**Background**

A toy brand that sells online needs a battery-powered warrior robot for children from three years up. It walks, raises its arms, spins its upper body and whirls a lit rotor on its chest, with sound. A mask over its face opens by hand. The set includes a shield, two swords and a blaster. Parcels get dropped, and a toy that jams or breaks in its first week comes back.

**Goals**

- It stands 350 mm tall.
- On a hard, level indoor floor it walks at 30 mm/s or faster.
- By itself it repeats a routine within 20 s: walk, raise both arms by at least 70 degrees, turn the upper body at least once all the way round, face forward again, lower the arms and walk on.
- Each hand carries a 25 g accessory, which a child can pull out and push in.
- It stays upright throughout the routine with both hands loaded.
- A child may hold a leg, an arm, the body or the rotor while it runs, and nothing breaks.
- One set of cells gives an hour of play.

**Constraints**

- 60,000 toys a year.
- At rest with shield and sword in hand it fits within 260 mm of width and 180 mm of depth, for the carton.
- At most 850 g with cells and what it carries.
- It runs on 6 V from AA cells (IEC R6, at most 14.5 mm across and 50.5 mm long).
- ISO 8124-1 applies, including no gap at moving limbs that takes a 5 mm rod. So does EN IEC 62115: the battery door opens only with a tool, and its screw stays with the door.
- The packed toy survives a 1 m drop.
- The maker is a plastics moulder of toys. Its tools open along one line, with side slides kept to a few pieces. Assembly is by hand with screwdrivers and simple jigs, with no adjusting.

The designer's answer:

**A shuffle instead of a step**

A stepping robot must lean over one foot and lift the other, which means two more motions in each leg. An accessory of 25 g in one hand, 76 mm off the middle, already moves the centre of a 750 g toy by 25 × 76 / 750 = 2.5 mm, perhaps to the wrong side. So both feet stay on the floor. Each has two rubber-tyred rollers with ratchets that let it roll forward only, and the legs swing in opposition.

Two eccentrics of 1.9 mm throw run in forks 18 mm above the hip rod, so each leg swings asin(1.9/18) = 6.1 degrees either way. Over a 127 mm leg that is a 27 mm stroke. Two strokes less one ratchet tooth each (3.1 mm at the tread) give 47 mm per crank turn. At 50 rpm the toy walks at 39 mm/s. A parallel link inside each leg keeps the sole level.

**One motor for legs, waist and arms**

A motor in the pelvis for the legs and another for the waist would need wires across a joint that turns without end. Instead one motor sits in the torso, and its main shaft goes down through the hollow waist to a crown gear that turns the crank.

A 4 mm steel bolt locks torso to pelvis, so the shaft turns the crank and the toy walks. When the bolt is lifted, a sprung ball in a notched wheel holds the crank, and the torso runs round the standing shaft. To leave its notch the ball must climb a flank that steepens to 39 degrees, 8.5 mm from the crank's axis, against 4 N: 4 × tan 39 × 8.5 = 28 N mm, or 55 N mm at the waist after the 2 to 1 crown gear. Friction raises the hold to an estimated 45 and 90 N mm. I estimate the greased waist's drag at 20 N mm.

**A cam that keeps the routine**

A 12-tooth pinion on the main shaft turns a 72-tooth cam wheel once in 14.4 s. The cam lifts a rack by 5.6 mm. That turns the shoulder shaft through 80 degrees, and a finger on the rack lifts the bolt clear of the pelvis by 0.6 mm. A second rack drives the arms down again.

The bolt is clear for about 101 degrees of cam, or 1.7 turns of the shaft. It then rides on the pelvis until its hole comes round at two turns, so the robot always walks on facing forward. A separate arm motor would save little: the arms cost the main shaft about 13 N mm before friction.

**Torque from motor to crank**

The 260 motor gives 1.2 mN m at 8,100 rpm. An 8-tooth pinion and 46/12-tooth stages reduce that by 46/8 × (46/12)³ = 324, to 25 rpm. At 90% per mesh the shaft gets 1.2 × 324 × 0.66 = 255 N mm. Walking needs an estimated 50 N mm at the crank and 45 more to leave the detent, so 190 N mm at the shaft.

A sprung face clutch in front of the crown gear starts to climb at an estimated 200 N mm and slips at 250. That protects a held leg or body, but at 90% for the crown gear the walking peak is 190 / 0.9 = 211 N mm, so the clutch starts to climb in walking. A lighter detent spring has to be worked out against the waist's drag. Eight equal gaps would let the clutch fall in again every 45 degrees, a quarter turn of the crank, and one slip would put the legs at full swing where they should be level. So every second gap in the crown gear is filled, and the plate's four ramps fall in only every 90 degrees, half a turn of the crank.

At slip the last gear pair carries 250 / 11.5 = 22 N. Loaded at the pitch line, the 12-tooth pinion bends at 15 MPa over its 6.7 mm width; at 2 mm, like the stage before, it would see 51 MPa. The crown gear has no such room. Its teeth are 1.75 mm long inside the waist, and the crank pinion there sees about 57 MPa, close to what acetal stands. Leaving a notch in walking costs it 57 × 211 / 250 = 48 MPa each time. If a fatigue sum doesn't allow that, it must be metal.

**Arms that a child can force**

An arm of about 45 g with 25 g in its fist needs roughly 0.045 × 9.81 × 50 + 0.025 × 9.81 × 105 = 48 N mm. A rigid arm would pass every knock to the racks. So a spring of 11 N presses each arm on an O-ring of 6.75 mm mean radius, and with a friction of 0.8 and the washer's drag it slips near 70 N mm. A child can pose the arms, and stops in the torso limit them.

**The rotor needs its own motor**

At 25 rpm the main shaft is far too slow for the rotor. A 130 motor drives it through a round belt at 4 to 1. The belt slips when a finger stops the blades. Two brass rings and bronze wipers feed ten lamps inside the milky polycarbonate halves. With a 6 V winding the rotor would make 1,800 rpm and its tips 47 mm × 188 rad/s = 8.9 m/s, which can hurt a child's fingers or face. So the motor is wound for 12 V. On 6 V I estimate 2,700 rpm from it under the same load. That is 675 rpm at the rotor and 47 mm × 71 rad/s = 3.3 m/s at the tips, with a seventh of the energy. Even with no load the rotor would stay near 1,125 rpm. Before release tests must show that this is harmless; if they don't, the rotor must be slowed further.

**Cells, wires and the narrow chest**

Four AA cells stand side by side in the back, one deep, behind the 29 mm gearbox. Two by two would make the pack about 15 mm deeper. The door's screw is held by a nylon washer and runs in a pressed nut.

The sound board sits on the gearbox's front. Its leads of 28 AWG end in plugs; supply and speaker have sizes of their own, so neither fits elsewhere. No wire crosses the waist. The board stops both motors after 1 s over 0.65 A in the main motor.

**Materials and moulds**

At 60,000 a year most pieces are injection moulded. Most shells are ABS, 1.5 to 1.8 mm thick, split on a seam so that each half leaves a plain two-plate tool. Slides are kept for features such as the ankle holes, the fists' sockets and the mask's pivots. Colours are separate mouldings, trapped, bonded or screwed.

Gears, racks and hubs are acetal, and the clutch plate is nylon, which slides on acetal without galling. Horns are polypropylene, so that they bend in a fall. Crank and shoulder shaft are 3 mm hexagon bar, which needs no keys. The main shaft and the bolt are cold headed, and the hip and link rods are spring wire. Motors, pins, belt, O-rings, ball, switch and speaker are bought. Two sizes of tapping screw close the shells that are not bonded.

**Assembly and service**

The gear train is built upright in a jig, so that each gear slides into mesh along its axis, and is then laid in the rear gearbox half. A crown gear cannot roll in sideways. The gearbox is therefore lowered onto the crank first, and legs, crank and gearbox go into the rear pelvis shell as one. Arms, torso back and head follow. The speaker is plugged in before the chest closes, and the rotor goes on after that. The user opens only the battery door. For repair, screws from the rear open torso and pelvis.

**Check against the brief**

- Height: met, 202 + 108.5 + 39.5 = 350 mm.
- Width and depth: met, about 229 mm of 260 over spikes and shield, and 157 mm of 180 from sword to heel.
- Mass: met on an estimate of 750 g against 850, to be weighed.
- Walking speed: met on paper, 39 mm/s against 30 with fresh cells. At 6 × 30 / 39 = 4.6 V or sooner it gets too slow, so the speed on worn cells has to be worked out.
- Routine: met on paper, 14.4 s of 20, arms 80 degrees for 70, two turns for one. The arms start down during the second turn and finish after the robot faces forward.
- 25 g in each hand: met on paper, 48 N mm against 70 at the assumed O-ring friction. With the shield, whose centre lies further out, it is 50. Tangs of 10 mm press into sockets of 9.94 mm; the pull is to be tested.
- Upright when loaded: met on paper. Even with all their mass at the fists, 105 mm out at the worst angle, both arms shift the centre by 140 × 105 / 750 = 20 mm. The nearest edge of support is a tyre 29 mm to the side. With the centre some 200 mm up, 2 degrees of lean add 7 mm; past the tyre the sole's edge at 56 mm catches it.
- Held limbs and rotor: to be tested, above all the crank pinion.
- An hour of play: to be tested. 0.52 A for an hour is 0.52 Ah.
- 6 V from AA cells: met, 4 × 1.5 V. The thickest cell, 14.5 mm, has only 14.6 mm under the door's ribs, so these must be lower.
- 5 mm rod: missed at the ankles, where the leg's guard ends 42 mm up over a foot 28 mm high; it must reach lower. The pelvis openings follow the swinging thighs; to be tested.
- Battery door: met by its captive screw, which takes a screwdriver.
- Rest of ISO 8124-1 and EN IEC 62115: not shown; claws, horns and blade tips, and heat in held motors, are to be tested.
- 1 m drop: to be tested.
- 60,000 a year: moulded pieces and jig assembly suit it, but the time per toy has to be worked out. About one mould in six needs slides; the maker must say if that is few enough.

Weak spots remain. The clutch has no margin in walking until the detent is lighter. The soles clear the floor by only 0.8 mm, so a rug's edge stops the toy. Play in the leg linkage lets it lean by an estimated 2 degrees. A sole's edge 27 mm beyond its tyre then drops 0.9 mm and can drag, so the play must shrink or the soles rise. The waist must be greased, or its drag may beat the detent. The rotor's blades are still to be tested against fingers and face. Level legs before every spin are missed: a degree of cam is 12 degrees of crank, and 0.1 mm in the bolt's height shifts its exit by about 2.4 degrees of cam, or 29 of crank. A catch that frees the bolt only while the ball lies in a notch has to be worked out, and the model doesn't have one.

design.py (build123d, millimetres) builds the pieces and their assembly, and ends with product, the parts list, where each made piece names the folder of its shop programs. Its other words: bodies: what moves as one, the first standing still; joins: how the copies of a body hold; joints: a tree, each at 0 in the pose drawn; stops: copies that meet at the end of a range; loops: pins that close a linkage; couples: gears, screws, belts and cables; followers: pushed along until they touch; rolls: how it runs on the floor; springs: their two ends; cables: drawn only; order: each copy with the way it comes from, and how far; show: about six seconds of the product at work; along: threaded on before the wire is fixed; beside: lies by the product; yearly: how many are made in a year; spec: the ratings, loads, sizes and flows of such a product; drives: what moves each axis; tools: tool points with their payload. Part 1 of 5:

FILE: design.py
"""Walking warrior robot toy, 350 mm: it walks, raises its arms, spins at the waist and whirls a lit rotor.

An outline is a list of corners (u, v) or (u, v, radius). Rows of a sculpted shell are (v, u0, u1, height, fullness).
"""
import cmath
import functools
import math

from build123d import *


FRONT = Plane.XZ  # outlines in x and z, heights toward the front
SIDE = Plane.YZ  # outlines in y and z, heights toward the robot's left
PLAN = Plane.XY

# Mouldings and their screws
WALL = 1.8
THIN_WALL = 1.5
DRAFT = 1.0
RIB_DRAFT = 0.65
BORE_DRAFT = 0.56
SHELL_DRAFT = 2.0
SHUT_OFF_DRAFT = 3.0
CORNER_R = 0.7  # inside corners of the pieces that take knocks
REACH = 20  # rooms run this far past the parting
GATE_SINK = 0.4  # a pin gate's scar lies this far below a face that runs close to another piece
SCREW_D, SCREW_L = 2.6, 8
SMALL_D, SMALL_L = 2.2, 6
BOSS_D, PILOT_D = 5.4, 2.0
SMALL_BOSS_D, SMALL_PILOT_D = 4.8, 1.7
WELL_D, WELL_BORE, WELL_FLOOR = 8.4, 5.6, 1.6
PIN_D, PIN_L, PIN_PLAY, PIN_POST_D, PIN_SOCKET_D = 2.2, 4, 0.15, 3.2, 4.8  # pins that locate bonded halves

# Axes
WAIST_Z = 202
HIP_Z = 172
ANKLE_Z = 45
LEG_X = 28
ARM_X = 76
SHOULDER_Z = 55  # this and the next three from the waist
ROTOR_Z = 44
EAR_Z = 108.5
CRANK_Z = -12
ROTOR_ANGLE = 18
SHIELD_ANGLE = 12
WRIST_ANGLE = 18
ARM_LIFT, ARM_SPARE = 80, 3  # the arms' stops lie this far past each end of the lift
MASK_SWING = 70
HIP_SWING = 6.1
STRIDE = 47  # the toy gains this much in a turn of the crank, after the ratchets' lost motion
PAWL_LIFT = 20  # a pawl meets its stop here, 30 short of falling over
CAM_PHASE = 15  # the routine stands here
SPIN_AT = 720  # degrees of the main shaft from there until the bolt is out of the pelvis

# Head, from the ear axis
MASK_PROFILE = [(0, -24.8), (13, -23.7, 40), (24.8, -17.8, 20), (30, -8, 20), (30, 8, 20), (24.8, 17.8, 20), (13, 23.7, 40), (0, 24.8)]
HELMET_UNDER_MASK, CROWN_FLAT_Z = 2.0, 27.6
BRIM_Z, BAND_Z = 4.3, 12.8
MASK_RIBS = [(11.5, 27.9, 30.1, 68), (19.2, 21.3, 23.6, 56)]  # x, root and crest radius, angle from the crown
FACE_OPENING = [(14.9, 6, 1.5), (14.6, -9, 30), (13, -18.5, 8), (6.5, -22.4, 6)]
FACE_ROWS = [(-23.4, -7.6, 7.6, 15.6, 0.56), (-21, -9.8, 9.8, 17.8, 0.6), (-17, -11.6, 11.6, 19.2, 0.64), (-10, -13.2, 13.2, 20.2, 0.68), (-3, -14, 14, 20.6, 0.72), (3, -14.2, 14.2, 21.4, 0.72), (9.6, -14.2, 14.2, 20.2, 0.72)]
NOSE_ROWS = [(-14.8, 1.6, 0), (-13.6, 1.8, 1.2), (-12.4, 2, 3.6), (-11, 2.1, 4.5), (-8, 1.9, 3.5), (-4, 1.6, 1.7), (-1.5, 1.6, 0.6), (2, 2, 0)]  # z, half width, rise
FACE_SWELLS = {  # x, z, half width, half height, rise, and how the swell climbs and curves outward
    "eye socket": (5.4, -3.2, 4.2, 3, -2.1, 0, 0), "cheekbone": (8.4, -8.4, 3.6, 3, 1.1, 0.25, 0), "hollow of the cheek": (8.6, -14.5, 2.6, 3.2, -0.5, 0, 0), "muzzle": (0, -17.4, 5.4, 3, 0.7, 0, 0)}
FACE_DETAILS = {
    "brow": (5.6, 1.7, 4, 0.9, 1, 0.2, -0.01), "eyelids": (6.3, -3.6, 3.2, 1.9, 1.3, 0.05, 0), "upper lid": (6.3, -1.7, 3, 0.6, 0.4, 0.05, -0.1), "frown": (1.1, 1.4, 0.6, 1.8, -0.3, 0, 0),
    "wing of the nose": (2.6, -12.2, 1.1, 1.3, 1.7, 0, 0), "nostril": (1.6, -13.4, 0.8, 0.6, -0.8, 0.2, 0), "fold of the cheek": (5.6, -14.8, 1.9, 0.9, -0.35, -1.3, 0), "philtrum": (0, -15.9, 0.8, 1.2, -0.35, 0, 0),
    "upper lip": (0, -17.2, 4.2, 0.9, 1.1, 0, -0.035), "mouth": (0, -18.2, 4.8, 0.45, -0.8, 0, -0.025), "lower lip": (0, -19.3, 3.8, 0.8, 1.3, 0, 0), "crease of the chin": (0, -20.9, 3.8, 0.6, -0.4, 0, -0.03)}
EYE_AT, EYE_OUTLINE = (6.3, -3.7), [(-3.1, -0.4, 0.3), (-1.2, 1.5, 4), (1.7, 1.4, 4), (3.2, 0.1, 0.3), (1.4, -1.3, 4), (-1, -1.3, 4)]
EYEBALL_AT, EYEBALL_R, IRIS_D, IRIS_H = (4.6, -3.7, 12), 6.6, 2.4, 18.7  # x, z and height of its centre
CHEEK_LAMP = [(17.3, 0.8), (19.6, 0.8), (18, -9.4), (15.8, -9.4)]
CHEEK_LAND, CHEEK_LAND_H = [(18.8, 1), (23, 1), (22, -9.6), (17.2, -9.6)], 14.8
BROW_LAMP_X, BROW_LAMP_Z = 11.6, 8.7
TEMPLE_LAMP_AT, TEMPLE_YAW, TEMPLE_PITCH = (19.1, -21.2, BROW_LAMP_Z - 0.2), 57, 11
HEAD_LAMP_AT, HEAD_LAMP_H = (17.2, -6.6), -5.6
HEAD_SCREWS = [(-7.5, 15), (7.5, 15)]
NECK_HALF, NECK_END = 8.5, -32.2
EAR_PEG_D, EAR_PEG_END, EYE_D, EYE_X, EYE_FACE, EAR_GAP = 8, 18.6, 13.6, 23.2, 24.95, 0.6
EAR_NECK, EAR_GROOVE, EAR_FORK_HALF = 4.8, (20.38, 22.6), 5.4
RING_CORD, MASK_RING_GAP, ARM_RING_D, ARM_RING_GAP = 1.5, 1.28, 12, 1.33  # O-rings that brake the mask and couple the arms
HORN_X = 29.4
HORN_ROWS = [(2, 5.5, 3.2, 1.0), (10, 5.2, 2.6, 1.8), (19, 4.6, 1.2, 3.3), (30, 3.4, 1.1, 3.1), (36, 2.4, 1.1, 2.3), (39.5, 1.0, 0.9, 0.8)]  # z, half depth, inner and outer height

# Torso, from the waist
TORSO_ROWS = [(-4, -40, 40, 31, 0.74), (8, -40.3, 40.3, 32, 0.78), (14, -43.5, 43.5, 32.5, 0.82), (22, -48, 48, 33.3, 0.85), (32, -52.5, 52.5, 34, 0.85), (42, -55.5, 55.5, 34.5, 0.84), (54, -56, 56, 34.7, 0.84), (68, -55, 55, 34.7, 0.84), (85, -53, 53, 34, 0.84)]
SEAM = 0.3
TORSO_TOP = 80.5
TORSO_ENDS = [(-70, SEAM), (70, SEAM), (70, TORSO_TOP), (-70, TORSO_TOP)]
COLLAR_HALF = 18.5
CHEST_RIBS, FACET_RIDGES = [18, 29], [10.5, 13.8, 17.1]
BARREL_X, ORNAMENT_X, KNOB_X = -42, 45.5, 28.2
BARREL_SEAT_Z = 92.5
ORNAMENT_CORE = [(-6.2, 12.8), (7.6, 12.8), (6.4, 17), (7.4, 22), (3, 24.6), (-3, 24.8), (-5.6, 22), (-5, 17.5)]
ORNAMENT_LUMPS = [  # outline, half depth and bevel
    ([(-8.6, 18.6, 1), (-7.8, 15, 1), (-5.4, 13.4, 1), (-2.6, 14.6), (-4.6, 17), (-6.6, 20, 1)], 3.4, 0.9), ([(-8, 21.4), (-6.4, 19), (-3.4, 19.4), (-3.4, 23.4), (-7.6, 23.6)], 2, 0.6),
    ([(-8.9, 22.8), (-5.2, 22.8), (-5.2, 25.8), (-8.9, 25.8)], 2.6, 0.6), ([(3.2, 13.4), (8.2, 12.9), (7.4, 16), (8.2, 20.2), (5.6, 20)], 3.8, 0.7), ([(1.4, 32.1), (6.6, 32.3, 0.4), (6.6, 33.5, 0.4), (1.4, 33.7)], 0.9, 0.3),
    ([(1.5, 14.6), (3.9, 14.2), (5.8, 18.2), (2.4, 17.8)], 5.5, 0.6), ([(-5.2, 13.2), (-1.2, 13.1), (-2, 15.6), (-4.4, 15.2)], 5.3, 0.5), ([(-3.3, 23.2), (2.7, 23), (1.9, 27.4), (-1.4, 27.6)], 2.9, 0.9)]
ORNAMENT_BAR = [(-2.2, 17.8, 0.6), (-0.2, 11.4, 0.6), (2, 11.6, 0.6), (0.1, 18.4, 0.6)]
ORNAMENT_BALLS = [((-1.9, 21.2), 4.4, 6.6), ((2.2, 20.4), 3.4, 5.8), ((6.6, 21.4), 2.8, 4), ((-4.6, 19.2), 2.6, 5)]  # place, diameter, height
ORNAMENT_DRUM_X, ORNAMENT_DRUM = 6.2, [(0, 22), (2.4, 22.3), (3.2, 23.4), (3.2, 24.6), (2.3, 25.1), (2.3, 26), (3, 26.4), (3, 27.8, 0.6), (0, 28.6)]
ORNAMENT_MAST = [(0, 26), (1.5, 26.4), (1.5, 27.8), (2.1, 28.8, 1), (2, 30.4, 1), (1.3, 31.2), (2.7, 32.8, 0.6), (1.4, 34), (1.9, 34.8, 0.6), (1.3, 35.7), (2.3, 36.8, 0.8), (2, 38.3, 0.8), (0, 38.7)]
TORSO_SCREWS = [((-42, 70), 12), ((42, 70), 12), ((-33.5, 7.5), 0), ((33.5, 7.5), 0)]  # place, height where boss and well meet
PLATE_SEAT, PLATE_FACE = 35.5, 40.5
PLATE_OUTLINE = [(12.5, 30, 5), (16.5, 24), (21, 20.5), (26.5, 20.5), (27, 14), (29.5, 9.3), (39.8, 7.8, 4), (41, -3.5, 3), (33, -6.2), (30.6, -18, 33), (12.3, -33.7, 33)]
PLATE_PEGS = [(-19, 12), (17, -21)]
CENTRE_PEGS = [(-14, 0), (12, 4)]
CENTRE_R, CENTRE_CORE_R = 25.5, 19.8
VENT_X = [29, 31.6, 34.2, 36.8]
SPEAKER_AT, SPEAKER_D, SPEAKER_H = (32, 46), 29, 22.5

# Battery bay for four AA cells (IEC R6, 14.5 x 50.5 at most)
PACK_OUTLINE = [(34.5, 79, 3), (34.5, 14, 4), (25, 4, 4)]
PACK_Y, BAY_FLOOR_Y = 38, 22.5
BAY_Z, BAY_LENGTH, BAY_HALF = 44.5, 55.8, 30
CELL_D, CELL_L, CELL_PITCH = 14.3, 50.3, 14.8
CELLS_X = [(k - 1.5) * CELL_PITCH for k in range(4)]
DOOR_SCREW, DOOR_SCREW_D, DOOR_SCREW_L = (-10, 10.5), 2.5, 8
KEEPER_D, KEEPER_T, NUT_AF, NUT_T, NUT_Y = 5, 0.5, 5, 2, PACK_Y - 2.2
NUT_POST_Y, NUT_POST_BORE = NUT_Y - NUT_T - 0.8, 3
DOOR_TABS_X = [-17, 17]
SWITCH_AT, SWITCH_Y, SWITCH_HOLES, SWITCH_TRAVEL = (11, 9.2), 31, 15, 3
STRIP = 0.3
CONTACT_HALF, CONTACT_HIGH, TONGUE_HALF, TONGUE_ROOT, TONGUE_L, TONGUE_BEND, TONGUE_RADIUS = 6.5, 15, 2.25, 12.5, 8.3, 23, 1.2
PRONG_W, PRONG_SLIT, PRONG_ROOT, PRONG_TIP, BARB, TAG_TIP = 1, 0.85, 10.5, -3.6, 0.5, -6
CONTACTS = [(-CELL_PITCH, 1, True), (CELL_PITCH, 1, True), (0, -1, True), (-1.5 * CELL_PITCH, -1, False), (1.5 * CELL_PITCH, -1, False)]  # x, upper (1) or lower wall, whether it bridges two cells

# Gearbox, from the waist
GEARBOX_OUTLINE = [(-28.9, 5.3, 2.2), (27, 5.3, 2.2), (27, 21.2, 0.7), (42, 21.2, 2.2), (42, 61, 2.2), (32.4, 69, 2.2), (-9.2, 69, 0.7), (-9.2, 75.9, 2.2), (-33.2, 75.9, 2.2), (-33.2, 61, 0.7), (-42, 61, 2.2), (-42, 21.2, 2.2), (-33, 21.2, 0.7), (-33, 12.6, 2.2), (-28.9, 12.6, 0.7)]
GEARBOX_HALF = 14.5
FLOOR_Z, SHELF_Z = 6.8, 22.7  # their upper faces
GEARBOX_SCREWS = [(-7, 32), (34, 38), (5, 61.8)]
GEARBOX_PEGS = [(-24, 27), (28, 61)]
GEARBOX_POSTS = [(-37, 30), (22.5, 65)]
MODULE, COARSE_MODULE, SHIFT = 0.5, 0.8, 0.3
MOTOR_TEETH, WHEEL_TEETH, PINION_TEETH, CAM_TEETH, HEX_TEETH, CROWN_TEETH = 8, 46, 12, 72, 10, 20
PIN_X = -MODULE * (WHEEL_TEETH + PINION_TEETH) / 2
MOTOR_X = PIN_X - MODULE * (WHEEL_TEETH + MOTOR_TEETH) / 2
BOLT_X = MODULE * (CAM_TEETH + PINION_TEETH) / 2
GEAR_Z, WHEEL_T, FAST_WHEEL_T, HUB_RISE, GEAR_GATE_R = 7.1, 2, 1.7, 0.2, 6
GEAR_GAP = 0.55  # over each wheel, for its gate's scar
OUTPUT_T = 6.7  # the last stage carries the full torque and is the widest
SECOND_GEAR_Z = GEAR_Z + OUTPUT_T + HUB_RISE
LONG_COMPOUND_L, GEAR_STEP = OUTPUT_T + 0.35 + WHEEL_T, FAST_WHEEL_T + GEAR_GAP
COMPOUND_L = 2 * GEAR_STEP - HUB_RISE / 2
MOTOR_PINION_Z, MOTOR_PINION_L = 17.5, 3.4  # it ends above the third gear's wheel, wherever that slides on its pin
SHAFT_D, HEX_AF, HEX_GRIP, BOLT_D = 2.5, 3, 0.08, 4
HEX_PITCH_R = COARSE_MODULE * HEX_TEETH / 2
RACK_LINE = HEX_PITCH_R + SHIFT * COARSE_MODULE
STROKE = HEX_PITCH_R * math.radians(ARM_LIFT)
CAM_R, CAM_LOW, CAM_DWELL, CAM_TRACK, CAM_HUB_D, CAM_RIM = 10.5, 26.6, 27, 3.4, 8, 5.4
RACK_HALF, RACK_BACK, NOSE_R, RETURN_GAP = 3.4, 8.5, 5, 0.6
PINION_HUB_D, PINION_HUB_L = 5.4, 1.5
GUIDE_RIB = (RACK_HALF + 0.3, RACK_HALF + 1.7)
BOLT_TIP_Z, FINGER_Z, BOLT_TOP_Z, COLLAR_D, COLLAR_T = -5.3, 31, 35, 6.8, 1.2
BOLT_SEAT_Z, CUP_Z, CUP_T, WING_HALF = FINGER_Z + COLLAR_T, 44.2, 1.6, 2.5
DRUM_R, DRUM_BORE_R, DRUM_FLANGE_R = 11.3, 9.55, 14
CROWN_Z, CLUTCH_Z, CLUTCH_SEAT_Z, OUTPUT_Z = -6.75, -5.1, -2.4, GEAR_Z
CROWN_RIM, CROWN_ADDENDUM, THRUST_BORE_R = 5.5, 0.72, 8
CROWN_TOOTH_R, CROWN_TOOTH_ROOT, CROWN_TOOTH_TIP = (7.5, DRUM_BORE_R - 0.3), (1.6, 2.3), 0.3  # a tooth's inner and outer end, and its thickness there
RAMPS, RAMP_R, RAMP_H, RAMP_CREST, RAMP_FLANK = 8, (5, 7), 0.9, 11, 10  # crest and flank in degrees round the shaft
DOGS, DOG_R, DOG_ANGLE, DOG_L, STEM_D = 4, (5.85, 7.35), 46, 3, 6
GEAR_PIN_Z, GEAR_PIN_L = 4.2, 20
MOTOR_D, MOTOR_L, MOTOR_BORE = 24, 27, 1.92
HUB_X, HUB_D, HUB_STEM_D, HUB_SPIGOT_D, HUB_SPIGOT_L = 57, 16, 7, 6, 11
LUG_R, LUG_HALF, LUG_L = (11, 17.6), 16, 3.6
SHOULDER_SHAFT_L = 2 * (HUB_X - 10)
MAIN_SHAFT_Z, MAIN_SHAFT_L, MAIN_HEAD_D, MAIN_HEAD_T = CROWN_Z - 1.2, 36.5, 4.4, 1
BOARD_Z, BOARD_H, BOARD_SIZE, BOARD_HOLES, BOARD_T = 19, 19.5, (48, 22), 37, 1.2
BOARD_HOLE_D, WIRE_D, PAD_PITCH = 2.4, 0.9, 3.6
PLUG_SIZES = {"Lead": (2, 5.9, 4.5, 6, 8), "Supply": (2.5, 7.5, 3.8, 6, 8.1), "Speaker": (1.5, 4.5, 3.5, 4.5, 5.6)}  # JST PH, EH and ZH: pitch, the socket's length, width and height, and the height with its plug
BOARD_SOCKETS = {  # the middle and the kind of each; only those with the same pins take the same plug
    "supply": (-8, -5.6, "Supply"), "main motor": (-16.8, 7.5, "Lead"), "rotor motor": (-8.4, 7.5, "Lead"), "rotor lamps": (0, 7.5, "Lead"), "head lamps": (8.4, 7.5, "Lead"), "speaker": (8.4, -5, "Speaker")}

# Coil springs: outside, wire, active coils, fitted and free length
CLUTCH_SPRING = (11, 1.1, 3, OUTPUT_Z - CLUTCH_SEAT_Z, 14.4)  # 25 N, and 30 N on the crests
BOLT_SPRING = (5.8, 0.35, 9, CUP_Z - BOLT_SEAT_Z, 18)  # light, so that the bolt does not brake the torso while it rides on the pelvis
FRICTION_SPRING = (8.6, 0.8, 3.5, HUB_SPIGOT_L - WALL, 13.6)  # 11 N: an arm slips at 0.07 N m
DETENT_SPRING = (5.6, 0.6, 10, 19.5, 22.4)  # 3 N in a notch

# Chest rotor
ROTOR_MOTOR_AT, ROTOR_MOTOR_H = (-21, 66), 12.9
BELT_H, BELT_D, PULLEY_R, MOTOR_PULLEY_R = 17.9, 1.2, 10, 2.5
RING_H, RING_D, RING_BORE, RING_L = [21.4, 25.4], 8, 7, 3
JOURNAL_D, SPINDLE_END_D, SPINDLE_FLAT = 6.4, 5.9, 2.3
ROTOR_HUB_H, ROTOR_SEAT_H, ROTOR_FLOOR = -10.6, -6.4, 1.2  # from the rotor's parting
SPACER_D, SPACER_T = 9, 0.9
STUB_D, STUB_END_H = 4, 5.5  # the spindle's rear journal
WIPER_ANGLES, WIPER_T, WIPER_FOLD = [-15, -155], 0.2, 3.2
WIPER_RADIUS, WIPER_FOOT, WIPER_W, WIPER_RELIEF, WIPER_HOLE = 0.6, 3, 2.4, 0.5, 2.4
WIPER_KINK_X, WIPER_KINK, WIPER_SET, WIPER_REACH, WIPER_L = 4.5, 10, 5, 11.5, 14  # the blade is formed 5 degrees further than it sits: 1 mm and 0.24 N at the ring
WIPER_PEG_X, WIPER_PEG_D, WIPER_TAG = 5, 1.6, (-1.2, 1.2, -6)
WIPER_BASE = [(-WIPER_FOOT, 2), (-7, 2), (-7, -2.4), (WIPER_TAG[0], -2.4), (WIPER_TAG[0], WIPER_TAG[2]), (WIPER_TAG[1], WIPER_TAG[2]), (WIPER_TAG[1], -2.4), (7, -2.4), (7, 2), (WIPER_FOOT, 2)]
WIPER_HOLES = [((0, 0), WIPER_HOLE)] + [((s * WIPER_PEG_X, 0), WIPER_PEG_D + 0.05) for s in (1, -1)]
ROTOR_H = 52.5
ROTOR_OUTLINE = [(47, 6.9, 6.6), (11.5, 5.2, 2), (7, 10.5, 2), (9.8, 16.5, 2), (4.5, 18.3, 12)]
ROTOR_SCREW = 8.6
LAMP_BOARD_SIZE, LAMP_BOARD_T, LAMP_RADII = (86, 7), 1.0, [15, 21, 27, 33, 39]

# Arms, from the shoulder axis on the parting plane
SHOULDER_R = 19.6
DOME_H, DOME_R, DOME_RISE, DOME_DROP = 15.5, 17.4, 16.3, 1.8
UPPER_ARM_ROWS = [(-62, 11, 13, 7.6), (-48, 12.3, 15, 8.8), (-34, 12.5, 15, 8.8), (-21, 15, 18.6, 13.3), (-9, 14, 13.5, 12)]  # z, half depth, outer and inner height
FOREARM_ROWS = [(-3, -10, 10, 12, 11), (8, -12, 11, 13.5, 11.3), (28, -17, 9.5, 16, 11.3), (41, -20.5, 7.5, 16.2, 11.3), (53, -19, 5, 15.6, 10.6), (63, -15, 1, 11, 8)]
WRIST_AT, FOREARM_ENDS = (-44, -80), [(-30, 0), (30, 0), (30, 61), (-30, 61)]
ELBOW_AT, FOREARM_RIBS = (-7, -54), [22, 27, 32]
ARM_SCREWS = [(0, -29), (-29, -71)]
BAND_X, BAND_HALF, BAND_GAP, BAND_TAPER = 5, 10.4, 15.6, 4
BAND_OUTLINE = [(6.5, 28), (18.5, 21.5), (27, 0.5), (19.2, -26)]  # the corners between its facets
BAND_CREST, BAND_RISE, BAND_BEVEL = 2.3, 0.8, 3.2  # half width and rise of the strip along its middle, and the fall of the plates beside it
BAND_POINT = [(2, -23.6), (7.3, -20)]
BAND_STUDS_Z, BAND_PIN = (-8.5, -14), (15.3, 17.6)
CLAW_ROWS = [(0, 7.6, 18.7, 2.4), (0.35, 7.6, 17.8, 2.4), (0.65, 8, 15.2, 2.2), (0.87, 8.6, 12.8, 1.6), (1, 9.4, 11.1, 0.7)]  # share of its length, rear and front edge, half thickness
CLAWS, CLAW_ROOT = [(4.3, 34.6), (0.6, 36.6), (-3.1, 34.4)], 17.5  # z and tip
CLAW_PEGS, CLAW_PEG_D, CLAW_PEG_END = [(-11.6, 3.6), (-11.6, -2.6)], 2.4, 20.5
FIST_ROWS = [(-16, -27, -7, 8.5, 0.7), (-11, -30, -5, 10.6, 0.72), (0, -31.3, -4, 11.3, 0.72), (8, -30.8, -4, 11.3, 0.72), (16, -25, -5, 9, 0.7)]
PALM_ROWS = [(-11.5, -16, -2, 9, 0.7), (-7.5, -21, -0.5, 15.2, 0.75), (0, -22, -0.5, 15.8, 0.75), (8, -21.5, -0.5, 15.5, 0.75), (13, -17, -2, 12, 0.7)]
FIST_HALF, FINGER_PITCH = 14.2, 5.8
FINGERS = [(-31.8, 11.8), (-32.6, 12.4), (-33, 12.5), (-32.6, 12.4)]  # front and half width
SOCKET_U, TANG, TANG_L, TANG_IN, TANG_GRIP = -18, 10, 20, 15, 0.06
SOCKET_FLOOR, SOCKET_HALF = FIST_HALF - TANG_IN, 6.6
FIST_PINS = [(-22, -7.4), (-7.6, 6.4)]

# Pelvis, from the waist
PELVIS_ROWS = [(-51, -50, 50, 29, 0.8), (-34, -47.5, 47.5, 32.5, 0.8), (-22, -44.3, 44.3, 33, 0.78), (-10, -41.5, 41.5, 32, 0.76), (4, -39.6, 39.6, 31, 0.74)]
PELVIS_EDGE = [(60, -SEAM), (60, -28.3), (11, -46.7)]
THIGH_OPENING = [  # it follows the swinging thigh, so that the gap never takes a 5 mm rod (ISO 8124-1)
    (10, 0), (10.9, -13.2, 14), (16.2, -21.1, 9), (28, -22.2, 20), (36.5, -19.6, 12), (43, -13, 8), (44.2, 0), (43, 13, 8), (36.5, 19.6, 12), (28, 22.2, 20), (16.2, 21.1, 9), (10.9, 13.2, 14)]
PELVIS_SCREWS = [((-35.8, -14.5), 0), ((35.8, -14.5), 0), ((0, -21.3), 14)]
THROW, ECCENTRIC_D, ECCENTRIC_T, CRANK_JOURNAL_D = 1.9, 11, 4, 6
ROD_D, HIP_ROD_L, LINK_ROD_D, LINK_ROD_L, CRANKSHAFT_L = 3, 87.6, 4, 73, 60
LINK_OFFSET = (9, -5.5)
HIP = HIP_Z - WAIST_Z
CROTCH_RIB, CRANK_RIB, END_RIB = (8.1, 9.7), (LEG_X - 4.1, LEG_X - 2.5), (LEG_X + 2.3, LEG_X + 3.5)
CRANK_PINION_X, FORK_HALF = 9.6, 16
DETENT_X, DETENT_R, DETENT_T, BALL_D = -16.5, 6.5, 3.2, 6
BALL_Y, NOTCH_SLOPE = 7.5, 28  # the ball's centre in a notch
BALL_SEAT_Y = BALL_Y + math.sqrt((BALL_D / 2) ** 2 - (DETENT_SPRING[0] / 2 - DETENT_SPRING[1]) ** 2)

# Legs, from the hip
LEG_L = HIP_Z - ANKLE_Z
LEG_TOP, LEG_BOTTOM, HIP_WAIST = 8, -138, 11.1
LEG_ROWS = [(-142, -16, 21.5, 13.5, 0.88), (-124, -16.3, 21.5, 13.5, 0.88), (-112, -17.6, 20, 13.5, 0.88), (-90, -20, 21.5, 15.4, 0.84), (-68, -22.3, 21.5, 17.3, 0.84), (-58, -22, 18.5, 16.2, 0.84), (-48, -18.5, 17.5, 15.2, 0.82), (-37, -20, 19, 17.3, 0.78), (-18, -20.5, 20, 17.5, 0.76), (-8, -19, 19.5, 15.6, 0.74), (0, -16.5, 18.5, 11.2, 0.74), (12, -12, 16, 7, 0.74)]
SHIN_AT, SHIN_LEAN = (-21.6, -60), 5.6
SHIN_PANEL, SHIN_RISE = [(11.2, 5), (11.6, -4), (6, -39.5)], 2.4  # from SHIN_AT, along the shin
SHIN_BOSSES = [([(4.6, -7), (3.4, -31)], 3.2), ([(4.4, 1.6), (4.4, -7.6)], 4.4)]  # the spine and the block on it, with their rise
CALF_ROWS = [(-107.5, -8, 8, 18, 0.74), (-100, -11.6, 11.6, 22.3, 0.76), (-87, -13.4, 13.4, 23.9, 0.78), (-74, -12, 12, 22.8, 0.78), (-66, -8, 8, 20.8, 0.76)]
CALF_ENDS, CALF_STUDS_Y, CALF_STUDS_Z = (-106.5, -67), 6.2, range(-97, -76, 5)
CALF_TAIL, CALF_TAIL_H = [(9.4, -94), (11.9, -117.4)], 16.4
KNEE_Z = -50
LEG_BARS = [(-45, 3.2, 1.2, 12.2), (-48.7, 3.2, 1.7, 12.4), (-52.4, 3.2, 1.2, 12.2), (-24, 2, 0.6, 6), (-28.5, 2, 0.6, 8)]  # z, width, rise, half length
ANKLE_NOTCH = (-7.1, 18.8)  # its ends stop a forced foot at 9 degrees
ANKLE_PIN_L, ANKLE_CAP_X = 22, 13.6  # the caps hang below the leg from here outward
ANKLE_PIN_GRIP = 0.03  # both pins are tight in the foot, since play there lets the whole toy lean
LEG_SCREWS = [(-7, -24), (-8, -61), (-11.5, -121)]
GUARD_ROWS = [(-143, -20, 24.6, 18.5, 0.9), (-130, -24, 25, 18.3, 0.9), (-120, -22.5, 25, 17, 0.92), (-109, -19.5, 24.6, 16, 0.94)]
GUARD_OUTLINE = [(-32, -112.6), (32, -112.6), (32, -130), (14, -130), (9.5, -137.2), (-9.5, -137.2), (-14, -130), (-32, -130)]
GUARD_LOUVRES = [(-23.4, -117.2, 6, 14.6), (-24.6, -122.8, 4, 16), (-25.8, -127.3, 4.2, 17.8)]  # y, z, width, half length

# Feet, from the floor under the ankle
FOOT_OUTLINE = [(24.5, 48, 14), (25.6, -36, 40), (21, -56, 10)]
FOOT_ROWS = [(-57, -17.5, 17.5, 3.5, 0.72), (-48, -21, 21, 7.5, 0.72), (-38, -23.3, 23.3, 13, 0.72), (-25, -23.6, 23.6, 17, 0.72), (-10, -23.3, 23.3, 19.6, 0.72), (10, -23, 23, 19.6, 0.72), (31, -22, 22, 17, 0.72), (50, -16, 16, 8, 0.72)]
SOLE_Z, DECK_Z = 0.8, 11
INSTEP_OUTLINE = [(8.6, -62), (8.6, -37.5), (14.5, -18, 1.5)]
TOWER_OUTLINE = [(7.3, -5.6, 2), (7.3, 17, 2)]
FOOT_SCREWS = [(-15.5, -8), (15.5, -8), (-14, 26), (14, 26)]
ROLLERS_Y, ROLLER_R, AXLE_D, PAWL_Y = [-43, 31], 6.5, 2, 10
RATCHET_TEETH, RATCHET_R, RATCHET_ROOT, PAWL_ANGLE = 13, 5.5, 4.5, 58
RATCHET_X, TYRE_X, TYRE_BORE_R = (-4.3, -1.7), (-1.5, 4.3), 4.4
CHEEKS, FOOT_MEET, PAWL_STOP_Y = (4.9, 6.9), 7, PAWL_Y + 0.03

# Weapons
SHIELD_OUTLINE = [(7, 57.5, 8), (14.5, 48, 40), (20.8, 24, 60), (20.8, -24, 60), (15.5, -46, 40), (7, -58.8, 2.5), (2.6, -58.8, 1), (2.6, -52.5, 1)]
SHIELD_WINDOW = [(1, 48.6), (3.4, 50.8), (6.2, 50.8, 1.2), (10.2, 27, 0.5)]
SHIELD_AT = (-86, -66)
SHIELD_FACE, SHIELD_PLUG = 12, 8
BLADE_OUTLINE = [(12, -2.5), (12, 5.5), (45, 6, 8), (55, 15, 1.5), (88, 14.5, 70), (112, 8, 50), (125, -3, 1.5), (110, -5.5, 20), (100, -4.5), (98, -9.5, 0.8), (93.5, -4.2), (91, -9.2, 0.8), (85, -3), (55, -3.5, 30)]
BLADE_HOLE, HILT_PIN = (17, 1.5), (5.5, 1)
HILT_OUTLINE = [(0, -8.5, 2), (0, 10.5, 2), (20, 12, 3), (27, 7, 2), (27, -5.5, 2), (14, -9, 3)]
HILT_HALF, HILT_REST, SWORD_TILT = 6, 19.2, 3.18  # the loose sword lies on a grip rib and on its tip
BLASTER_OUTLINE = [(-8, 2, 7), (82, 2, 2), (82, 23.5, 2), (46, 24), (40, 31, 1), (6, 30.5, 8), (-10, 22, 8)]
GRIP_AT, GRIP_LEAN, GRIP_L = (20.5, 26), 10.5, 37  # the blaster's grip ends in a tang, like those of sword and shield
GRIP_ROOT = [(-7.5, 0), (10.5, 0), (8.5, 10, 4), (3.8, 15), (-3.8, 15), (-7, 11, 4)]
DOME_AT, BLASTER_DOME = (2.5, 15.5), [(0, 1), (9.2, 1), (9, 10.4), (6, 12.8, 6), (0, 12.8)]
BREECH_COVER = [(-7, 5.2, 7), (34.5, 11.5, 1.5), (2, 27.4, 9), (-7.6, 21.5, 7)]
BLASTER_GUARD, GUARD_HALF = [(78.4, 21), (81.4, 21), (74.6, 41, 2), (63, 40.2, 3), (57.5, 43.4, 1), (48.5, 43.4, 1), (48, 40.6), (44, 40.4, 0.8), (44, 37.6, 0.8), (49.5, 37.4), (51.5, 40.2), (56.5, 40.2), (62, 37.2, 3), (72.2, 37.8, 1.5)], 6.5
BLASTER_SCREWS = [((16.7, 13.6), 0), ((72, 8), 0), ((GRIP_AT[0] + polar(GRIP_L - 6, 90 + GRIP_LEAN)[0], GRIP_AT[1] + polar(GRIP_L - 6, 90 + GRIP_LEAN)[1]), 1.2)]  # place, and height where boss and well meet
BLASTER_HALF, BLASTER_NOSE, MUZZLE_T, SIGHT_S, BLASTER_FLOOR = 8.5, 82, 17, (35, 49), 1.4
BLASTER_PLACE, SWORD_PLACE = (-127, -67, -50), (97, -50, -141)  # x, y and heading on the floor


# Features that all mouldings share


def tan(angle):
    return math.tan(math.radians(angle))


def polar(radius, angle):
    return radius * math.cos(math.radians(angle)), radius * math.sin(math.radians(angle))


def rect(u0, u1, v0, v1, radius=0):
    return [(u0, v0, radius), (u1, v0, radius), (u1, v1, radius), (u0, v1, radius)]


def flipped(points):
    return [(-p[0], *p[1:]) for p in reversed(points)]


def mirrored(points):
    """A whole outline from its half at positive u."""
    return points + flipped(points)


def corners(points, inset=0.0):
    """The corners of an outline moved in by inset, with radii that fit their sides."""
    ring = [complex(*p[:2]) for p in points]
    turn = math.copysign(1, sum((a.conjugate() * b).imag for a, b in zip(ring, ring[1:] + ring[:1])))
    out = []
    for point, before, here, after in zip(points, ring[-1:] + ring, ring, ring[1:] + ring[:1]):
        a, b = here - before, after - here
        bend = cmath.phase(b / a)
        moved = here + 1j * (a / abs(a) + b / abs(b)) * turn * inset / (1 + math.cos(bend))
        radius = min(point[2], 0.49 * min(abs(a), abs(b)) / math.tan(abs(bend) / 2)) if point[2:] and point[2] else 0
        out.append((moved.real, moved.imag, radius and max(radius - inset * turn * math.copysign(1, bend), 0.15)))
    return out


def sides(points, place):
    """The lines and arcs round a list of corners; place turns (u, v) into a point."""
    ring, turns = [complex(*p[:2]) for p in points], []
    for point, before, here, after in zip(points, ring[-1:] + ring, ring, ring[1:] + ring[:1]):
        a, b, radius = (here - before) / abs(here - before), (after - here) / abs(after - here), point[2]
        half_bend = abs(cmath.phase(b / a)) / 2
        lead = radius * math.tan(half_bend)
        spots = [here - a * lead, here + (b - a) / abs(b - a) * radius * (1 / math.cos(half_bend) - 1), here + b * lead] if radius else [here]
        turns.append([place(s.real, s.imag) for s in spots])
    edges = []
    for turn, following in zip(turns, turns[1:] + turns[:1]):
        edges += [Edge.make_three_point_arc(*turn)] if turn[1:] else []
        edges.append(Edge.make_line(turn[-1], following[0]))
    return edges


def flank(a, b, on):
    """The plane or cone between two edges of a drafted outline."""
    if a.geom_type == GeomType.LINE:
        return Face(Wire.make_polygon([a @ 0, a @ 1, b @ 1, b @ 0]))
    if (b.arc_center - a.arc_center).cross(on.z_dir).length > 1e-6:
        return Face.make_surface_from_curves(a, b)
    return Face.revolve(Edge.make_line(a @ 0, b @ 0), math.degrees(a.length / a.radius), Axis(a.arc_center, (a @ 0 - a.arc_center).cross(a % 0)))


def stack(points, levels, on=PLAN):
    """An outline carried through levels (height, inset)."""
    rings = [sides(corners(points, inset), lambda u, v: on.from_local_coords((u, v, h))) for h, inset in levels]
    flanks = [flank(a, b, on) for lower, upper in zip(rings, rings[1:]) for a, b in zip(lower, upper)]
    return Solid(Shell([Face(Wire(rings[0])), Face(Wire(rings[-1])), *flanks]))


def pad(points, h0, h1, on=PLAN, draft=DRAFT, inset=0.0, edge=0.0, past=0.0):
    """An outline, true at h0, extruded with draft to h1, where edge chamfers it; it runs on behind h0 by past."""
    way, rise = math.copysign(1, h1 - h0), abs(h1 - h0) - edge
    levels = [(h0 - way * past, inset - past * tan(draft)), (h0 + way * rise, inset + rise * tan(draft))]
    if not draft and not edge:
        return Solid.extrude(Face(Wire(sides(corners(points, inset), lambda u, v: on.from_local_coords((u, v, levels[0][0]))))), on.z_dir * (h1 - levels[0][0]))
    return stack(points, levels + [(h1, levels[1][1] + edge)] * bool(edge), on)


def cushion(points, half, on=PLAN, draft=DRAFT, edge=0.0):
    """An outline drafted away from the parting on both sides."""
    levels = [(half - edge, (half - edge) * tan(draft))] + [(half, (half - edge) * tan(draft) + edge)] * bool(edge)
    return stack(points, [(-h, inset) for h, inset in reversed(levels)] + [(0, 0)] + levels, on)


def turned(profile, on=PLAN, at=(0, 0), inset=0.0, start=0, angle=360):
    """A profile (radius, height) revolved about the normal of a plane."""
    points = [(r if given[0] else 0, h, radius) for given, (r, h, radius) in zip(profile, corners(profile, inset))]
    face = Face(Wire(sides(points, lambda r, h: on.from_local_coords((at[0] + polar(r, start)[0], at[1] + polar(r, start)[1], h)))))
    return Solid.revolve(face, angle, Axis(on.from_local_coords((*at, 0)), on.z_dir))


def peg(at, d, h0, h1, on=PLAN, draft=DRAFT, edge=0.0, bore=0.0):
    """A round peg or tube, d across at h0, drafted toward h1, where edge rounds it."""
    return turned([(bore / 2, h0), (d / 2, h0), (d / 2 - abs(h1 - h0) * tan(draft), h1, edge), (bore / 2, h1)], on, at, start=37)


def hole(at, d, h0, h1, on=PLAN):
    return peg(at, d, h0, h1, on, draft=0)


def bore(at, d, h0, h1, on=PLAN):
    """A cored hole, d across at h0, that opens toward h1, where its pin is drawn."""
    return peg(at, d, h0, h1, on, -BORE_DRAFT)


def sector(r0, r1, a0, a1, h0, h1, on=PLAN, at=(0, 0)):
    return turned(rect(r0, r1, h0, h1), on, at, start=a0, angle=a1 - a0)


def block(x0, x1, y0, y1, z0, z1):
    return pad(rect(x0, x1, y0, y1), z0, z1, draft=0)


def hexagon(across_flats):
    return [polar(across_flats / math.sqrt(3), a) for a in range(0, 360, 60)]


def rib(u0, u1, v0, v1, h0, side, on):
    """A rib whose edge stands at h0 and which thickens toward the wall on that side."""
    return pad(rect(u0, u1, v0, v1), h0, side * 45, on, -RIB_DRAFT)


def half_space(side, on):
    return pad(rect(-400, 400, -400, 400), 0, side * 400, on, 0)


def edges_at(shape, h, on=PLAN):
    """The edges of the flat faces that lie at a height."""
    return [edge for face in shape.faces().filter_by(on) if abs(on.to_local_coords(face.center()).Z - h) < 0.01 for edge in face.edges()]


def common(a, b):
    return a.solid().intersect(b.solid()).solid()


def within(room, features):
    """Bosses, ribs and reliefs that don't touch each other, cut back to a room."""
    return Compound(features).cut(block(-300, 300, -300, 300, -300, 300).cut(room)).solids()


def united(first, *others, less=()):
    with BuildPart() as part:
        add(first)
        for other in others:
            add(other)
        for other in less:
            add(other, mode=Mode.SUBTRACT)
    return part.part


def boss(at, meet, side, on, d=BOSS_D, pilot=PILOT_D, length=45):
    """The boss that a tapping screw bites in, cored down to the wall."""
    foot, mouth = meet + side * length, pilot / 2 + 0.05
    return turned([(mouth, meet), (d / 2, meet), (d / 2 + length * tan(RIB_DRAFT), foot), (mouth - length * tan(BORE_DRAFT), foot)], on, at, start=37)


def well(at, meet, side, on, socket=1.2):
    """The tube that sinks a screw's head; its socket locates the other shell's boss."""
    return peg(at, WELL_D, meet - side * socket, side * 45, on, -RIB_DRAFT)


def well_bore(at, meet, side, on):
    floor, mouth, seat = meet + side * WELL_FLOOR, meet + side * 60, BOSS_D / 2 + 0.08
    return turned([(0, meet - side * 1.3), (seat + 0.15, meet - side * 1.3), (seat, meet), (1.4, meet), (1.4, floor), (WELL_BORE / 2, floor), (WELL_BORE / 2 + 60 * tan(RIB_DRAFT), mouth), (0, mouth)], on, at, start=37)


def pin_post(at, side, on, room):
    """A post from the wall of a room to the seam, whose pin enters the other half."""
    r = PIN_D / 2
    pin = turned([(0, -side * PIN_L), (r - 0.45, -side * PIN_L), (r - 0.05, side * (0.5 - PIN_L)), (r, 0), (0, 0)], on, at, start=37)
    return united(pin, *within(room, [peg(at, PIN_POST_D, 0, side * 45, on, -RIB_DRAFT)]))


def pin_socket(at, side, on, room):
    return within(room, [boss(at, 0, side, on, PIN_SOCKET_D, PIN_D + PIN_PLAY - 0.1)])[0]


def row_at(rows, v):
    """The row at v, on curves that pass through the given rows and never overshoot them."""
    rates = [[(q - p) / (b[0] - a[0]) for p, q in zip(a, b)] for a, b in zip(rows, rows[1:])]
    slopes = [rates[0], *([2 * p * q / (p + q) if p * q > 0 else 0 for p, q in zip(a, b)] for a, b in zip(rates, rates[1:])), rates[-1]]
    k = min(max(sum(r[0] <= v for r in rows) - 1, 0), len(rows) - 2)
    step = rows[k + 1][0] - rows[k][0]
    t = (v - rows[k][0]) / step
    return [(1 + 2 * t) * (1 - t) ** 2 * a + t * (1 - t) ** 2 * step * p + t * t * (3 - 2 * t) * b + t * t * (t - 1) * step * q for a, b, p, q in zip(rows[k], rows[k + 1], slopes[k], slopes[k + 1])]


def arch(row, side, on, skirt=0.0):
    """One section of a half shell: drafted from the parting, rounded over the crown."""
    v, u0, u1, height, full = row
    spot = lambda u, h: on.from_local_coords((u, v, side * h))
    middle, lean = (u0 + u1) / 2, full * height * tan(SHELL_DRAFT)
    shoulder = full * ((u1 - u0) / 2 - lean)
    edges = [Edge.make_bezier(spot(u1, 0), spot(u1 - lean, full * height), spot(middle + shoulder, height), spot(middle, height)),
             Edge.make_bezier(spot(middle, height), spot(middle - shoulder, height), spot(u0 + lean, full * height), spot(u0, 0))]
    base = [spot(u0, 0), *([spot(u0, -skirt), spot(u1, -skirt)] if skirt else []), spot(u1, 0)]
    return Wire(edges + [Edge.make_line(a, b) for a, b in zip(base, base[1:])])


def hull(rows, side, on, wall=0.0):
    """A sculpted half body lofted through rows; with a wall, the room inside it; with a negative one, the skin of a relief."""
    count, length, arches = 2 * len(rows), rows[-1][0] - rows[0][0], []
    for k in range(count + 1):
        v = rows[0][0] + length * k / count
        row, ahead, behind = row_at(rows, v), row_at(rows, v + 1), row_at(rows, v - 1)
        walls = [wall * math.hypot(1, (ahead[i] - behind[i]) / 2) for i in (1, 2, 3)]
        arches.append(arch((v, row[1] + walls[0], row[2] - walls[1], row[3] - walls[2], row[4]), side, on, REACH * (wall > 0)))
    return Solid.make_loft(arches)


def ridge(rows, v, width, out, up, side, on, land=0.45):
    """A rib that runs round a sculpted half body at v."""
    arches = []
    for step, wide, high in ((-1, -0.5, -0.5), (-land, out, up), (land, out, up), (1, -0.5, -0.5)):
        place, u0, u1, height, full = row_at(rows, v + step * width / 2)
        arches.append(arch((place, u0 - wide, u1 + wide, height + high, full), side, on))
    return Solid.make_loft(arches, ruled=True)


def trim(points, side, on, wall, draft=RIB_DRAFT):
    """The drafted outline that closes the ends of a sculpted half body."""
    return pad(points, 0, side * 45, on, draft, wall, past=REACH + 1)


def rim_notch(u, half, v0, v1, side, on):
    """Half of the opening for a square neck, which it meets at its top. Its sides lean, as the mould shuts there."""
    wide = half * (1 + tan(SHUT_OFF_DRAFT) - tan(DRAFT))
    return pad(rect(u - wide, u + wide, v0, v1), 0, side * half, on, SHUT_OFF_DRAFT, past=1)


def bulge(points, height, side, on, wall, draft=DRAFT, edge=0.0):
    """A pad that rises from the parting; with a wall, the room inside it."""
    return pad(points, 0, side * (height - wall), on, draft, wall, edge and max(edge - 0.6 * wall, 0.2), past=1.5 * (wall > 0))


def bump(at, d, height, side, on, wall, draft=2.0, edge=1.5):
    """A round cap that rises from the parting; with a wall, the room inside it."""
    return peg(at, d - 2 * wall, -side * 1.5 * (wall > 0), side * (height - wall), on, draft, max(edge - wall, 0.3))


def gear(teeth, module, shift, h0, h1, phase=0.0):
    """Involute teeth of 20 degrees with moulding backlash; phase 0 puts a tooth on +x, phase 0.5 a gap."""
    pitch = module * teeth / 2
    base, tip, root = polar(pitch, 20)[0], pitch + module * (0.92 + shift), pitch - module * (1.25 - shift)
    involute = lambda radius: math.tan(a := math.acos(min(base / radius, 1))) - a
    spread = lambda radius: math.degrees((math.pi / 2 + 2 * shift * tan(20) - 0.11) / teeth + involute(pitch) - involute(radius))
    foot = base if base > root + 0.05 else root
    edges = []
    for k in range(teeth):
        spot = lambda radius, way, n=k: (*polar(radius, (n + phase) * 360 / teeth + way * spread(radius)), h0)
        edges += [Edge.make_line(spot(root, -1), spot(foot, -1))] if foot > root else []
        edges.append(Edge.make_three_point_arc(spot(foot, -1), spot((foot + tip) / 2, -1), spot(tip, -1)))
        edges.append(Edge.make_line(spot(tip, -1), spot(tip, 1)))
        edges.append(Edge.make_three_point_arc(spot(tip, 1), spot((foot + tip) / 2, 1), spot(foot, 1)))
        edges += [Edge.make_line(spot(foot, 1), spot(root, 1))] if foot > root else []
        edges.append(Edge.make_line(spot(root, 1), spot(root, -1, k + 1)))
    return Solid.extrude(Face(Wire(edges)), (0, 0, h1 - h0))


def seat(on, at, h, way=1):
    """The place of a part whose axis stands on a plane's normal."""
    return on.location * Pos(*at, h) * Rot(0 if way > 0 else 180, 0, 0)


FOREARM = Plane((0, *WRIST_AT), x_dir=(0, *polar(1, WRIST_ANGLE - 90)), z_dir=(1, 0, 0))  # u down, v back to the elbow
CHEST = Plane((0, 0, ROTOR_Z), x_dir=(1, 0, 0), z_dir=(0, -1, 0))
FACET = Plane((0, -34.7, 67.5), x_dir=(1, 0, 0), z_dir=(0, *polar(1, 131)))  # the slope of the shoulders
SHIN = Plane((0, *SHIN_AT), x_dir=(1, 0, 0), z_dir=(0, *polar(1, 180 + SHIN_LEAN)))
DECK = PLAN.offset(DECK_Z)
GRIP = Pos(*GRIP_AT) * Rot(0, 0, GRIP_LEAN)


# Head


def spheroid(inset):
    """Mask and helmet are turned about the ear axis, so that one swings over the other."""
    return turned(MASK_PROFILE, SIDE, inset=inset, start=-90)


def head_ribs():
    return [turned([(root - 2, s * (x - 2.2)), (crest, s * (x - 0.5)), (crest - 0.3, s * (x + 0.7)), (root - 3, s * (x + 1.2))], SIDE, start=90, angle=angle) for x, root, crest, angle in MASK_RIBS for s in (1, -1)]

@functools.cache
def helmet_body(side, wall=0.0):
    neck = bulge(rect(-NECK_HALF, NECK_HALF, NECK_END, -20), NECK_HALF, side, FRONT, wall)
    flange = bulge(rect(-NECK_HALF - 2.5, NECK_HALF + 2.5, -32.1, -30.1), NECK_HALF + 2, side, FRONT, 0)
    body = united(spheroid(HELMET_UNDER_MASK + wall), neck, *[flange] * (wall == 0))
    return body if wall else common(body, half_space(side, FRONT))


def cheek_guards(side):
    guard = [(21.5, -7.2), (23.8, -8.5, 1), (22.3, -15), (20.6, -19.6, 1), (15, -21.5), (14, -12)]
    return [pad(points, 0, side * 13, FRONT, 3, edge=1) for points in (guard, flipped(guard))]


def helmet_notches(side):
    """The back's notches fit the necks of the horns' pegs, the front's the forks round them."""
    half, draft = (EAR_FORK_HALF + 0.02, SHUT_OFF_DRAFT) if side > 0 else (EAR_NECK / 2 + 0.02, RIB_DRAFT)
    ears = [pad(rect(s * 19, s * 30, -half, half), side * EAR_PEG_D / 2, -side * EAR_PEG_D, FRONT, -draft) for s in (1, -1)]
    return [*ears, hole((0, 0), 6, -36, -28)]


def make_helmet_front():
    shut_mask = Rot(MASK_SWING, 0, 0) * block(-30, 30, -40, 0, BRIM_Z - 0.03, 40)
    with BuildPart() as part:
        add(helmet_body(1))
        add([united(guard, less=[shut_mask]) for guard in cheek_guards(1)])  # they stop the shut mask
        add(peg((0, -26.2), 4.2, 3, 11.8, FRONT, 3, 1))  # chin stud
        add(helmet_body(1, WALL), mode=Mode.SUBTRACT)
        add(within(spheroid(HELMET_UNDER_MASK + WALL / 2), [boss(at, THIN_WALL, 1, FRONT, d=7.4, pilot=PILOT_D + 0.05) for at in HEAD_SCREWS]))
        add([peg(at, BOSS_D, THIN_WALL, -THIN_WALL, FRONT, 0, bore=PILOT_D + 0.15) for at in HEAD_SCREWS])
        add(pad(mirrored(FACE_OPENING), 32, 6, FRONT, -RIB_DRAFT), mode=Mode.SUBTRACT)
        add([pad(points, 26, 3, FRONT, -RIB_DRAFT, -0.05) for points in (CHEEK_LAMP, flipped(CHEEK_LAMP))], mode=Mode.SUBTRACT)
        add([pad(points, CHEEK_LAND_H, 26, FRONT, -SHUT_OFF_DRAFT) for points in pair(CHEEK_LAND)], mode=Mode.SUBTRACT)  # blunts the outer edge of each window
        add(helmet_notches(1), mode=Mode.SUBTRACT)
        add(block(-8, 8, -8, 1, CROWN_FLAT_Z, 31), mode=Mode.SUBTRACT)  # keeps the gate's scar clear of the mask
    return part.part


def make_helmet_back():
    with BuildPart() as part:
        add(helmet_body(-1))
        add(cheek_guards(-1))
        add([turned([(root - 3, s * (x - 2.6)), (crest - 0.6, s * (x - 1)), (crest - 0.9, s * (x + 0.2)), (root - 4.5, s * (x + 0.7))], SIDE, start=0, angle=90) for x, root, crest, angle in MASK_RIBS[:1] for s in (1, -1)])  # these crests stop the open mask
        add(helmet_body(-1, WALL), mode=Mode.SUBTRACT)
        add(within(spheroid(HELMET_UNDER_MASK + WALL / 2), [well(at, -THIN_WALL, -1, FRONT, socket=0) for at in HEAD_SCREWS]))
        add([well_bore(at, -THIN_WALL, -1, FRONT) for at in HEAD_SCREWS], mode=Mode.SUBTRACT)
        add([pad(rect(s * EAR_GROOVE[0], s * (EAR_GROOVE[1] - 0.45), -EAR_FORK_HALF, EAR_FORK_HALF), -5, EAR_PEG_D / 2 - 0.3, FRONT, RIB_DRAFT) for s in (1, -1)])  # forks that trap the horns by their grooves
        add(helmet_notches(-1), mode=Mode.SUBTRACT)
    return part.part


@functools.cache
def mask_body(wall=0.0):
    band = common(spheroid(wall - 1.2), pad(rect(-24.9, 24.9, BRIM_Z - 3, BAND_Z + 0.6), 0, 40, FRONT, inset=wall))
    return united(common(spheroid(wall), half_space(1, FRONT)), band)


def make_mask():
    under_brim = pad([(-40, -40), (40, -40), (40, BRIM_Z), (-40, BRIM_Z)], 33, -1, FRONT, -RIB_DRAFT)
    with BuildPart() as part:
        add(mask_body())
        add(head_ribs())
        add(common(pad(rect(-3.1, 3.1, 9.4, 20.6, 3), 18, 34, FRONT), spheroid(-1.9)))  # forehead jewel
        add(under_brim, mode=Mode.SUBTRACT)
        add([peg((0, 0), EYE_D, s * 20, s * EYE_FACE, SIDE, 2) for s in (1, -1)])  # pivot eyes
        add(spheroid(HELMET_UNDER_MASK - 0.3), mode=Mode.SUBTRACT)
        add(pad(rect(-EYE_X, EYE_X, -8, EYE_D / 2 + 0.3), 0, EYE_D / 2 + 0.3, FRONT, RIB_DRAFT, past=8), mode=Mode.SUBTRACT)
        add([pad(brow_lamp(s), 28, 33, FRONT, 0, -0.05) for s in (1, -1)], mode=Mode.SUBTRACT)
        add([temple_lamp(s) * pad([(s * 1.65, 0), (s * 1.75, 3), (-s * (1.65 + 3 * tan(TEMPLE_YAW + 4)), 3), (-s * 1.65, 0)], -2.95, 2.95, FRONT, 0) for s in (1, -1)], mode=Mode.SUBTRACT)  # seats that run out toward the front
        add(hole((0, 0), EAR_PEG_D + 0.15, -30, 30, SIDE), mode=Mode.SUBTRACT)
    return part.part


def brow_lamp(side):
    return rect(side * BROW_LAMP_X - 1.6, side * BROW_LAMP_X + 1.6, BROW_LAMP_Z - 2.9, BROW_LAMP_Z + 2.9, 1.2)


def temple_lamp(side):
    x, y, z = TEMPLE_LAMP_AT
    return Pos(side * x, y, z) * Rot(0, 0, side * TEMPLE_YAW) * Rot(90 - TEMPLE_PITCH, 0, 0)


def make_brow_lens():
    """An unlit jewel on the mask, which swings and has no leads."""
    with BuildPart() as part:
        add(pad(rect(-1.6, 1.6, -2.9, 2.9, 1.2), 0, 2, draft=0, edge=0.4))
    return part.part


def ear_groove(side, reach=EAR_PEG_D):
    """Across the top (1) or the bottom (-1) of a horn's peg."""
    return pad(rect(EAR_GROOVE[0] - HORN_X, EAR_GROOVE[1] - HORN_X, -EAR_PEG_D, EAR_PEG_D), side * EAR_NECK / 2, side * reach, draft=0)


def make_horn():
    rows = lambda k: [(r[0], -r[1], r[1], r[k], 0.6) for r in HORN_ROWS]
    with BuildPart() as part:
        add([hull(rows(2), -1, SIDE), hull(rows(3), 1, SIDE)])
        add(peg((0, 0), 21, 0, EYE_FACE + EAR_GAP - HORN_X, SIDE, 6, 1))  # ear cap
        add(peg((0, 0), EAR_PEG_D + 3.8, -5, EYE_FACE + MASK_RING_GAP - HORN_X, SIDE), mode=Mode.SUBTRACT)  # seat of the mask's O-ring
        add(peg((0, 0), 10, 0, 2.7, SIDE, 12, 1.2))
        add(peg((0, 0), EAR_PEG_D + 0.04, -2, EAR_PEG_END - HORN_X, SIDE, 0.55, 0.5))  # the mask's pivot
        add([ear_groove(s) for s in (1, -1)], mode=Mode.SUBTRACT)
        add([peg((0, 0), 3.6, 3, -2.8, SIDE), bore((0, 0), 2.3, -4.4, -12, SIDE)], mode=Mode.SUBTRACT)
    return part.part


def face_relief(x, z, swells):
    """How far the nose and the swells of flesh stand off the plain oval of the face."""
    half, rise = row_at(NOSE_ROWS, min(max(z, NOSE_ROWS[0][0]), NOSE_ROWS[-1][0]))[1:]
    relief = rise * math.exp(-(x / half) ** 2)
    for x0, z0, wide, high, rise, climb, curve in swells:
        for out in [x - x0, -x - x0] if x0 else [x]:
            relief += rise * math.exp(-(out / wide) ** 2 - ((z - z0 - climb * out - curve * out ** 2) / high) ** 2)
    return relief


@functools.cache
def face_body(wall=0.0):
    """Lofted through level sections; the room inside follows the broad swells only."""
    swells, step = ([*FACE_SWELLS.values()], 1.5) if wall else ([*FACE_SWELLS.values(), *FACE_DETAILS.values()], 0.4)
    (low, *_), (high, *_) = FACE_ROWS[0], FACE_ROWS[-1]
    count, spots, sections = round((high - low) / step), round(12 / step), []
    for z in (low + (high - low) * k / count for k in range(count + 1)):
        u0, u1, height, full = row_at(FACE_ROWS, z)[1:]
        crown = max(arch((z, u0 + wall, u1 - wall, height - wall, full), 1, FRONT).edges(), key=lambda edge: (edge @ 0.5).X)
        half = [crown @ (1 - (1 - k / spots) ** 1.4) for k in range(spots + 1)]
        half = [p - Vector(0, face_relief(p.X, z, swells) * min(-p.Y / 10, 1) ** 2, 0) for p in half]
        points = half + [Vector(-p.X, p.Y, p.Z) for p in reversed(half[:-1])]
        base = [points[-1], *[p + Vector(0, 1, 0) for p in (points[-1], points[0]) if wall], points[0]]
        sections.append(Wire([Edge.make_spline(points, parameters=list(range(len(points)))), *[Edge.make_line(a, b) for a, b in zip(base, base[1:])]]))
    return common(Solid.make_loft(sections), trim(rect(-20, 20, -22, 8.5), 1, FRONT, wall))


def eye_opening():
    """The almond between the left eye's lids, sunk to the eyeball."""
    x, z, h = EYEBALL_AT
    eyeball = Solid.make_sphere(EYEBALL_R, Plane(FRONT.from_local_coords((x, z, h)), x_dir=(0, 1, 0), z_dir=(0, 0, 1)))
    iris = peg(EYE_AT, IRIS_D, IRIS_H - 1.5, IRIS_H, FRONT, 6, 0.3)
    return united(Pos(EYE_AT[0], 0, EYE_AT[1]) * pad(EYE_OUTLINE, h + 3, h + 9, FRONT, -DRAFT), less=[eyeball, iris])


def make_warrior_face():
    with BuildPart() as part:
        add(face_body())
        add([eye_opening(), eye_opening().mirror(SIDE)], mode=Mode.SUBTRACT)
        add(pad(mirrored([(12, 7.5), (12, 17, 3), (8, 19.6, 2)]), 0, THIN_WALL, FRONT, 0))  # flange, clamped between the helmet's bosses
        add(face_body(1.9), mode=Mode.SUBTRACT)
        add([hole(at, BOSS_D + 0.15, -1, 3, FRONT) for at in HEAD_SCREWS], mode=Mode.SUBTRACT)
    return part.part


def ear_rooms():
    return [pad(rect(s * (EAR_PEG_END - 0.3), s * 25, -EAR_PEG_D / 2 - 0.2, 8), EAR_PEG_D / 2 + 0.4, -8, FRONT, -DRAFT) for s in (1, -1)]
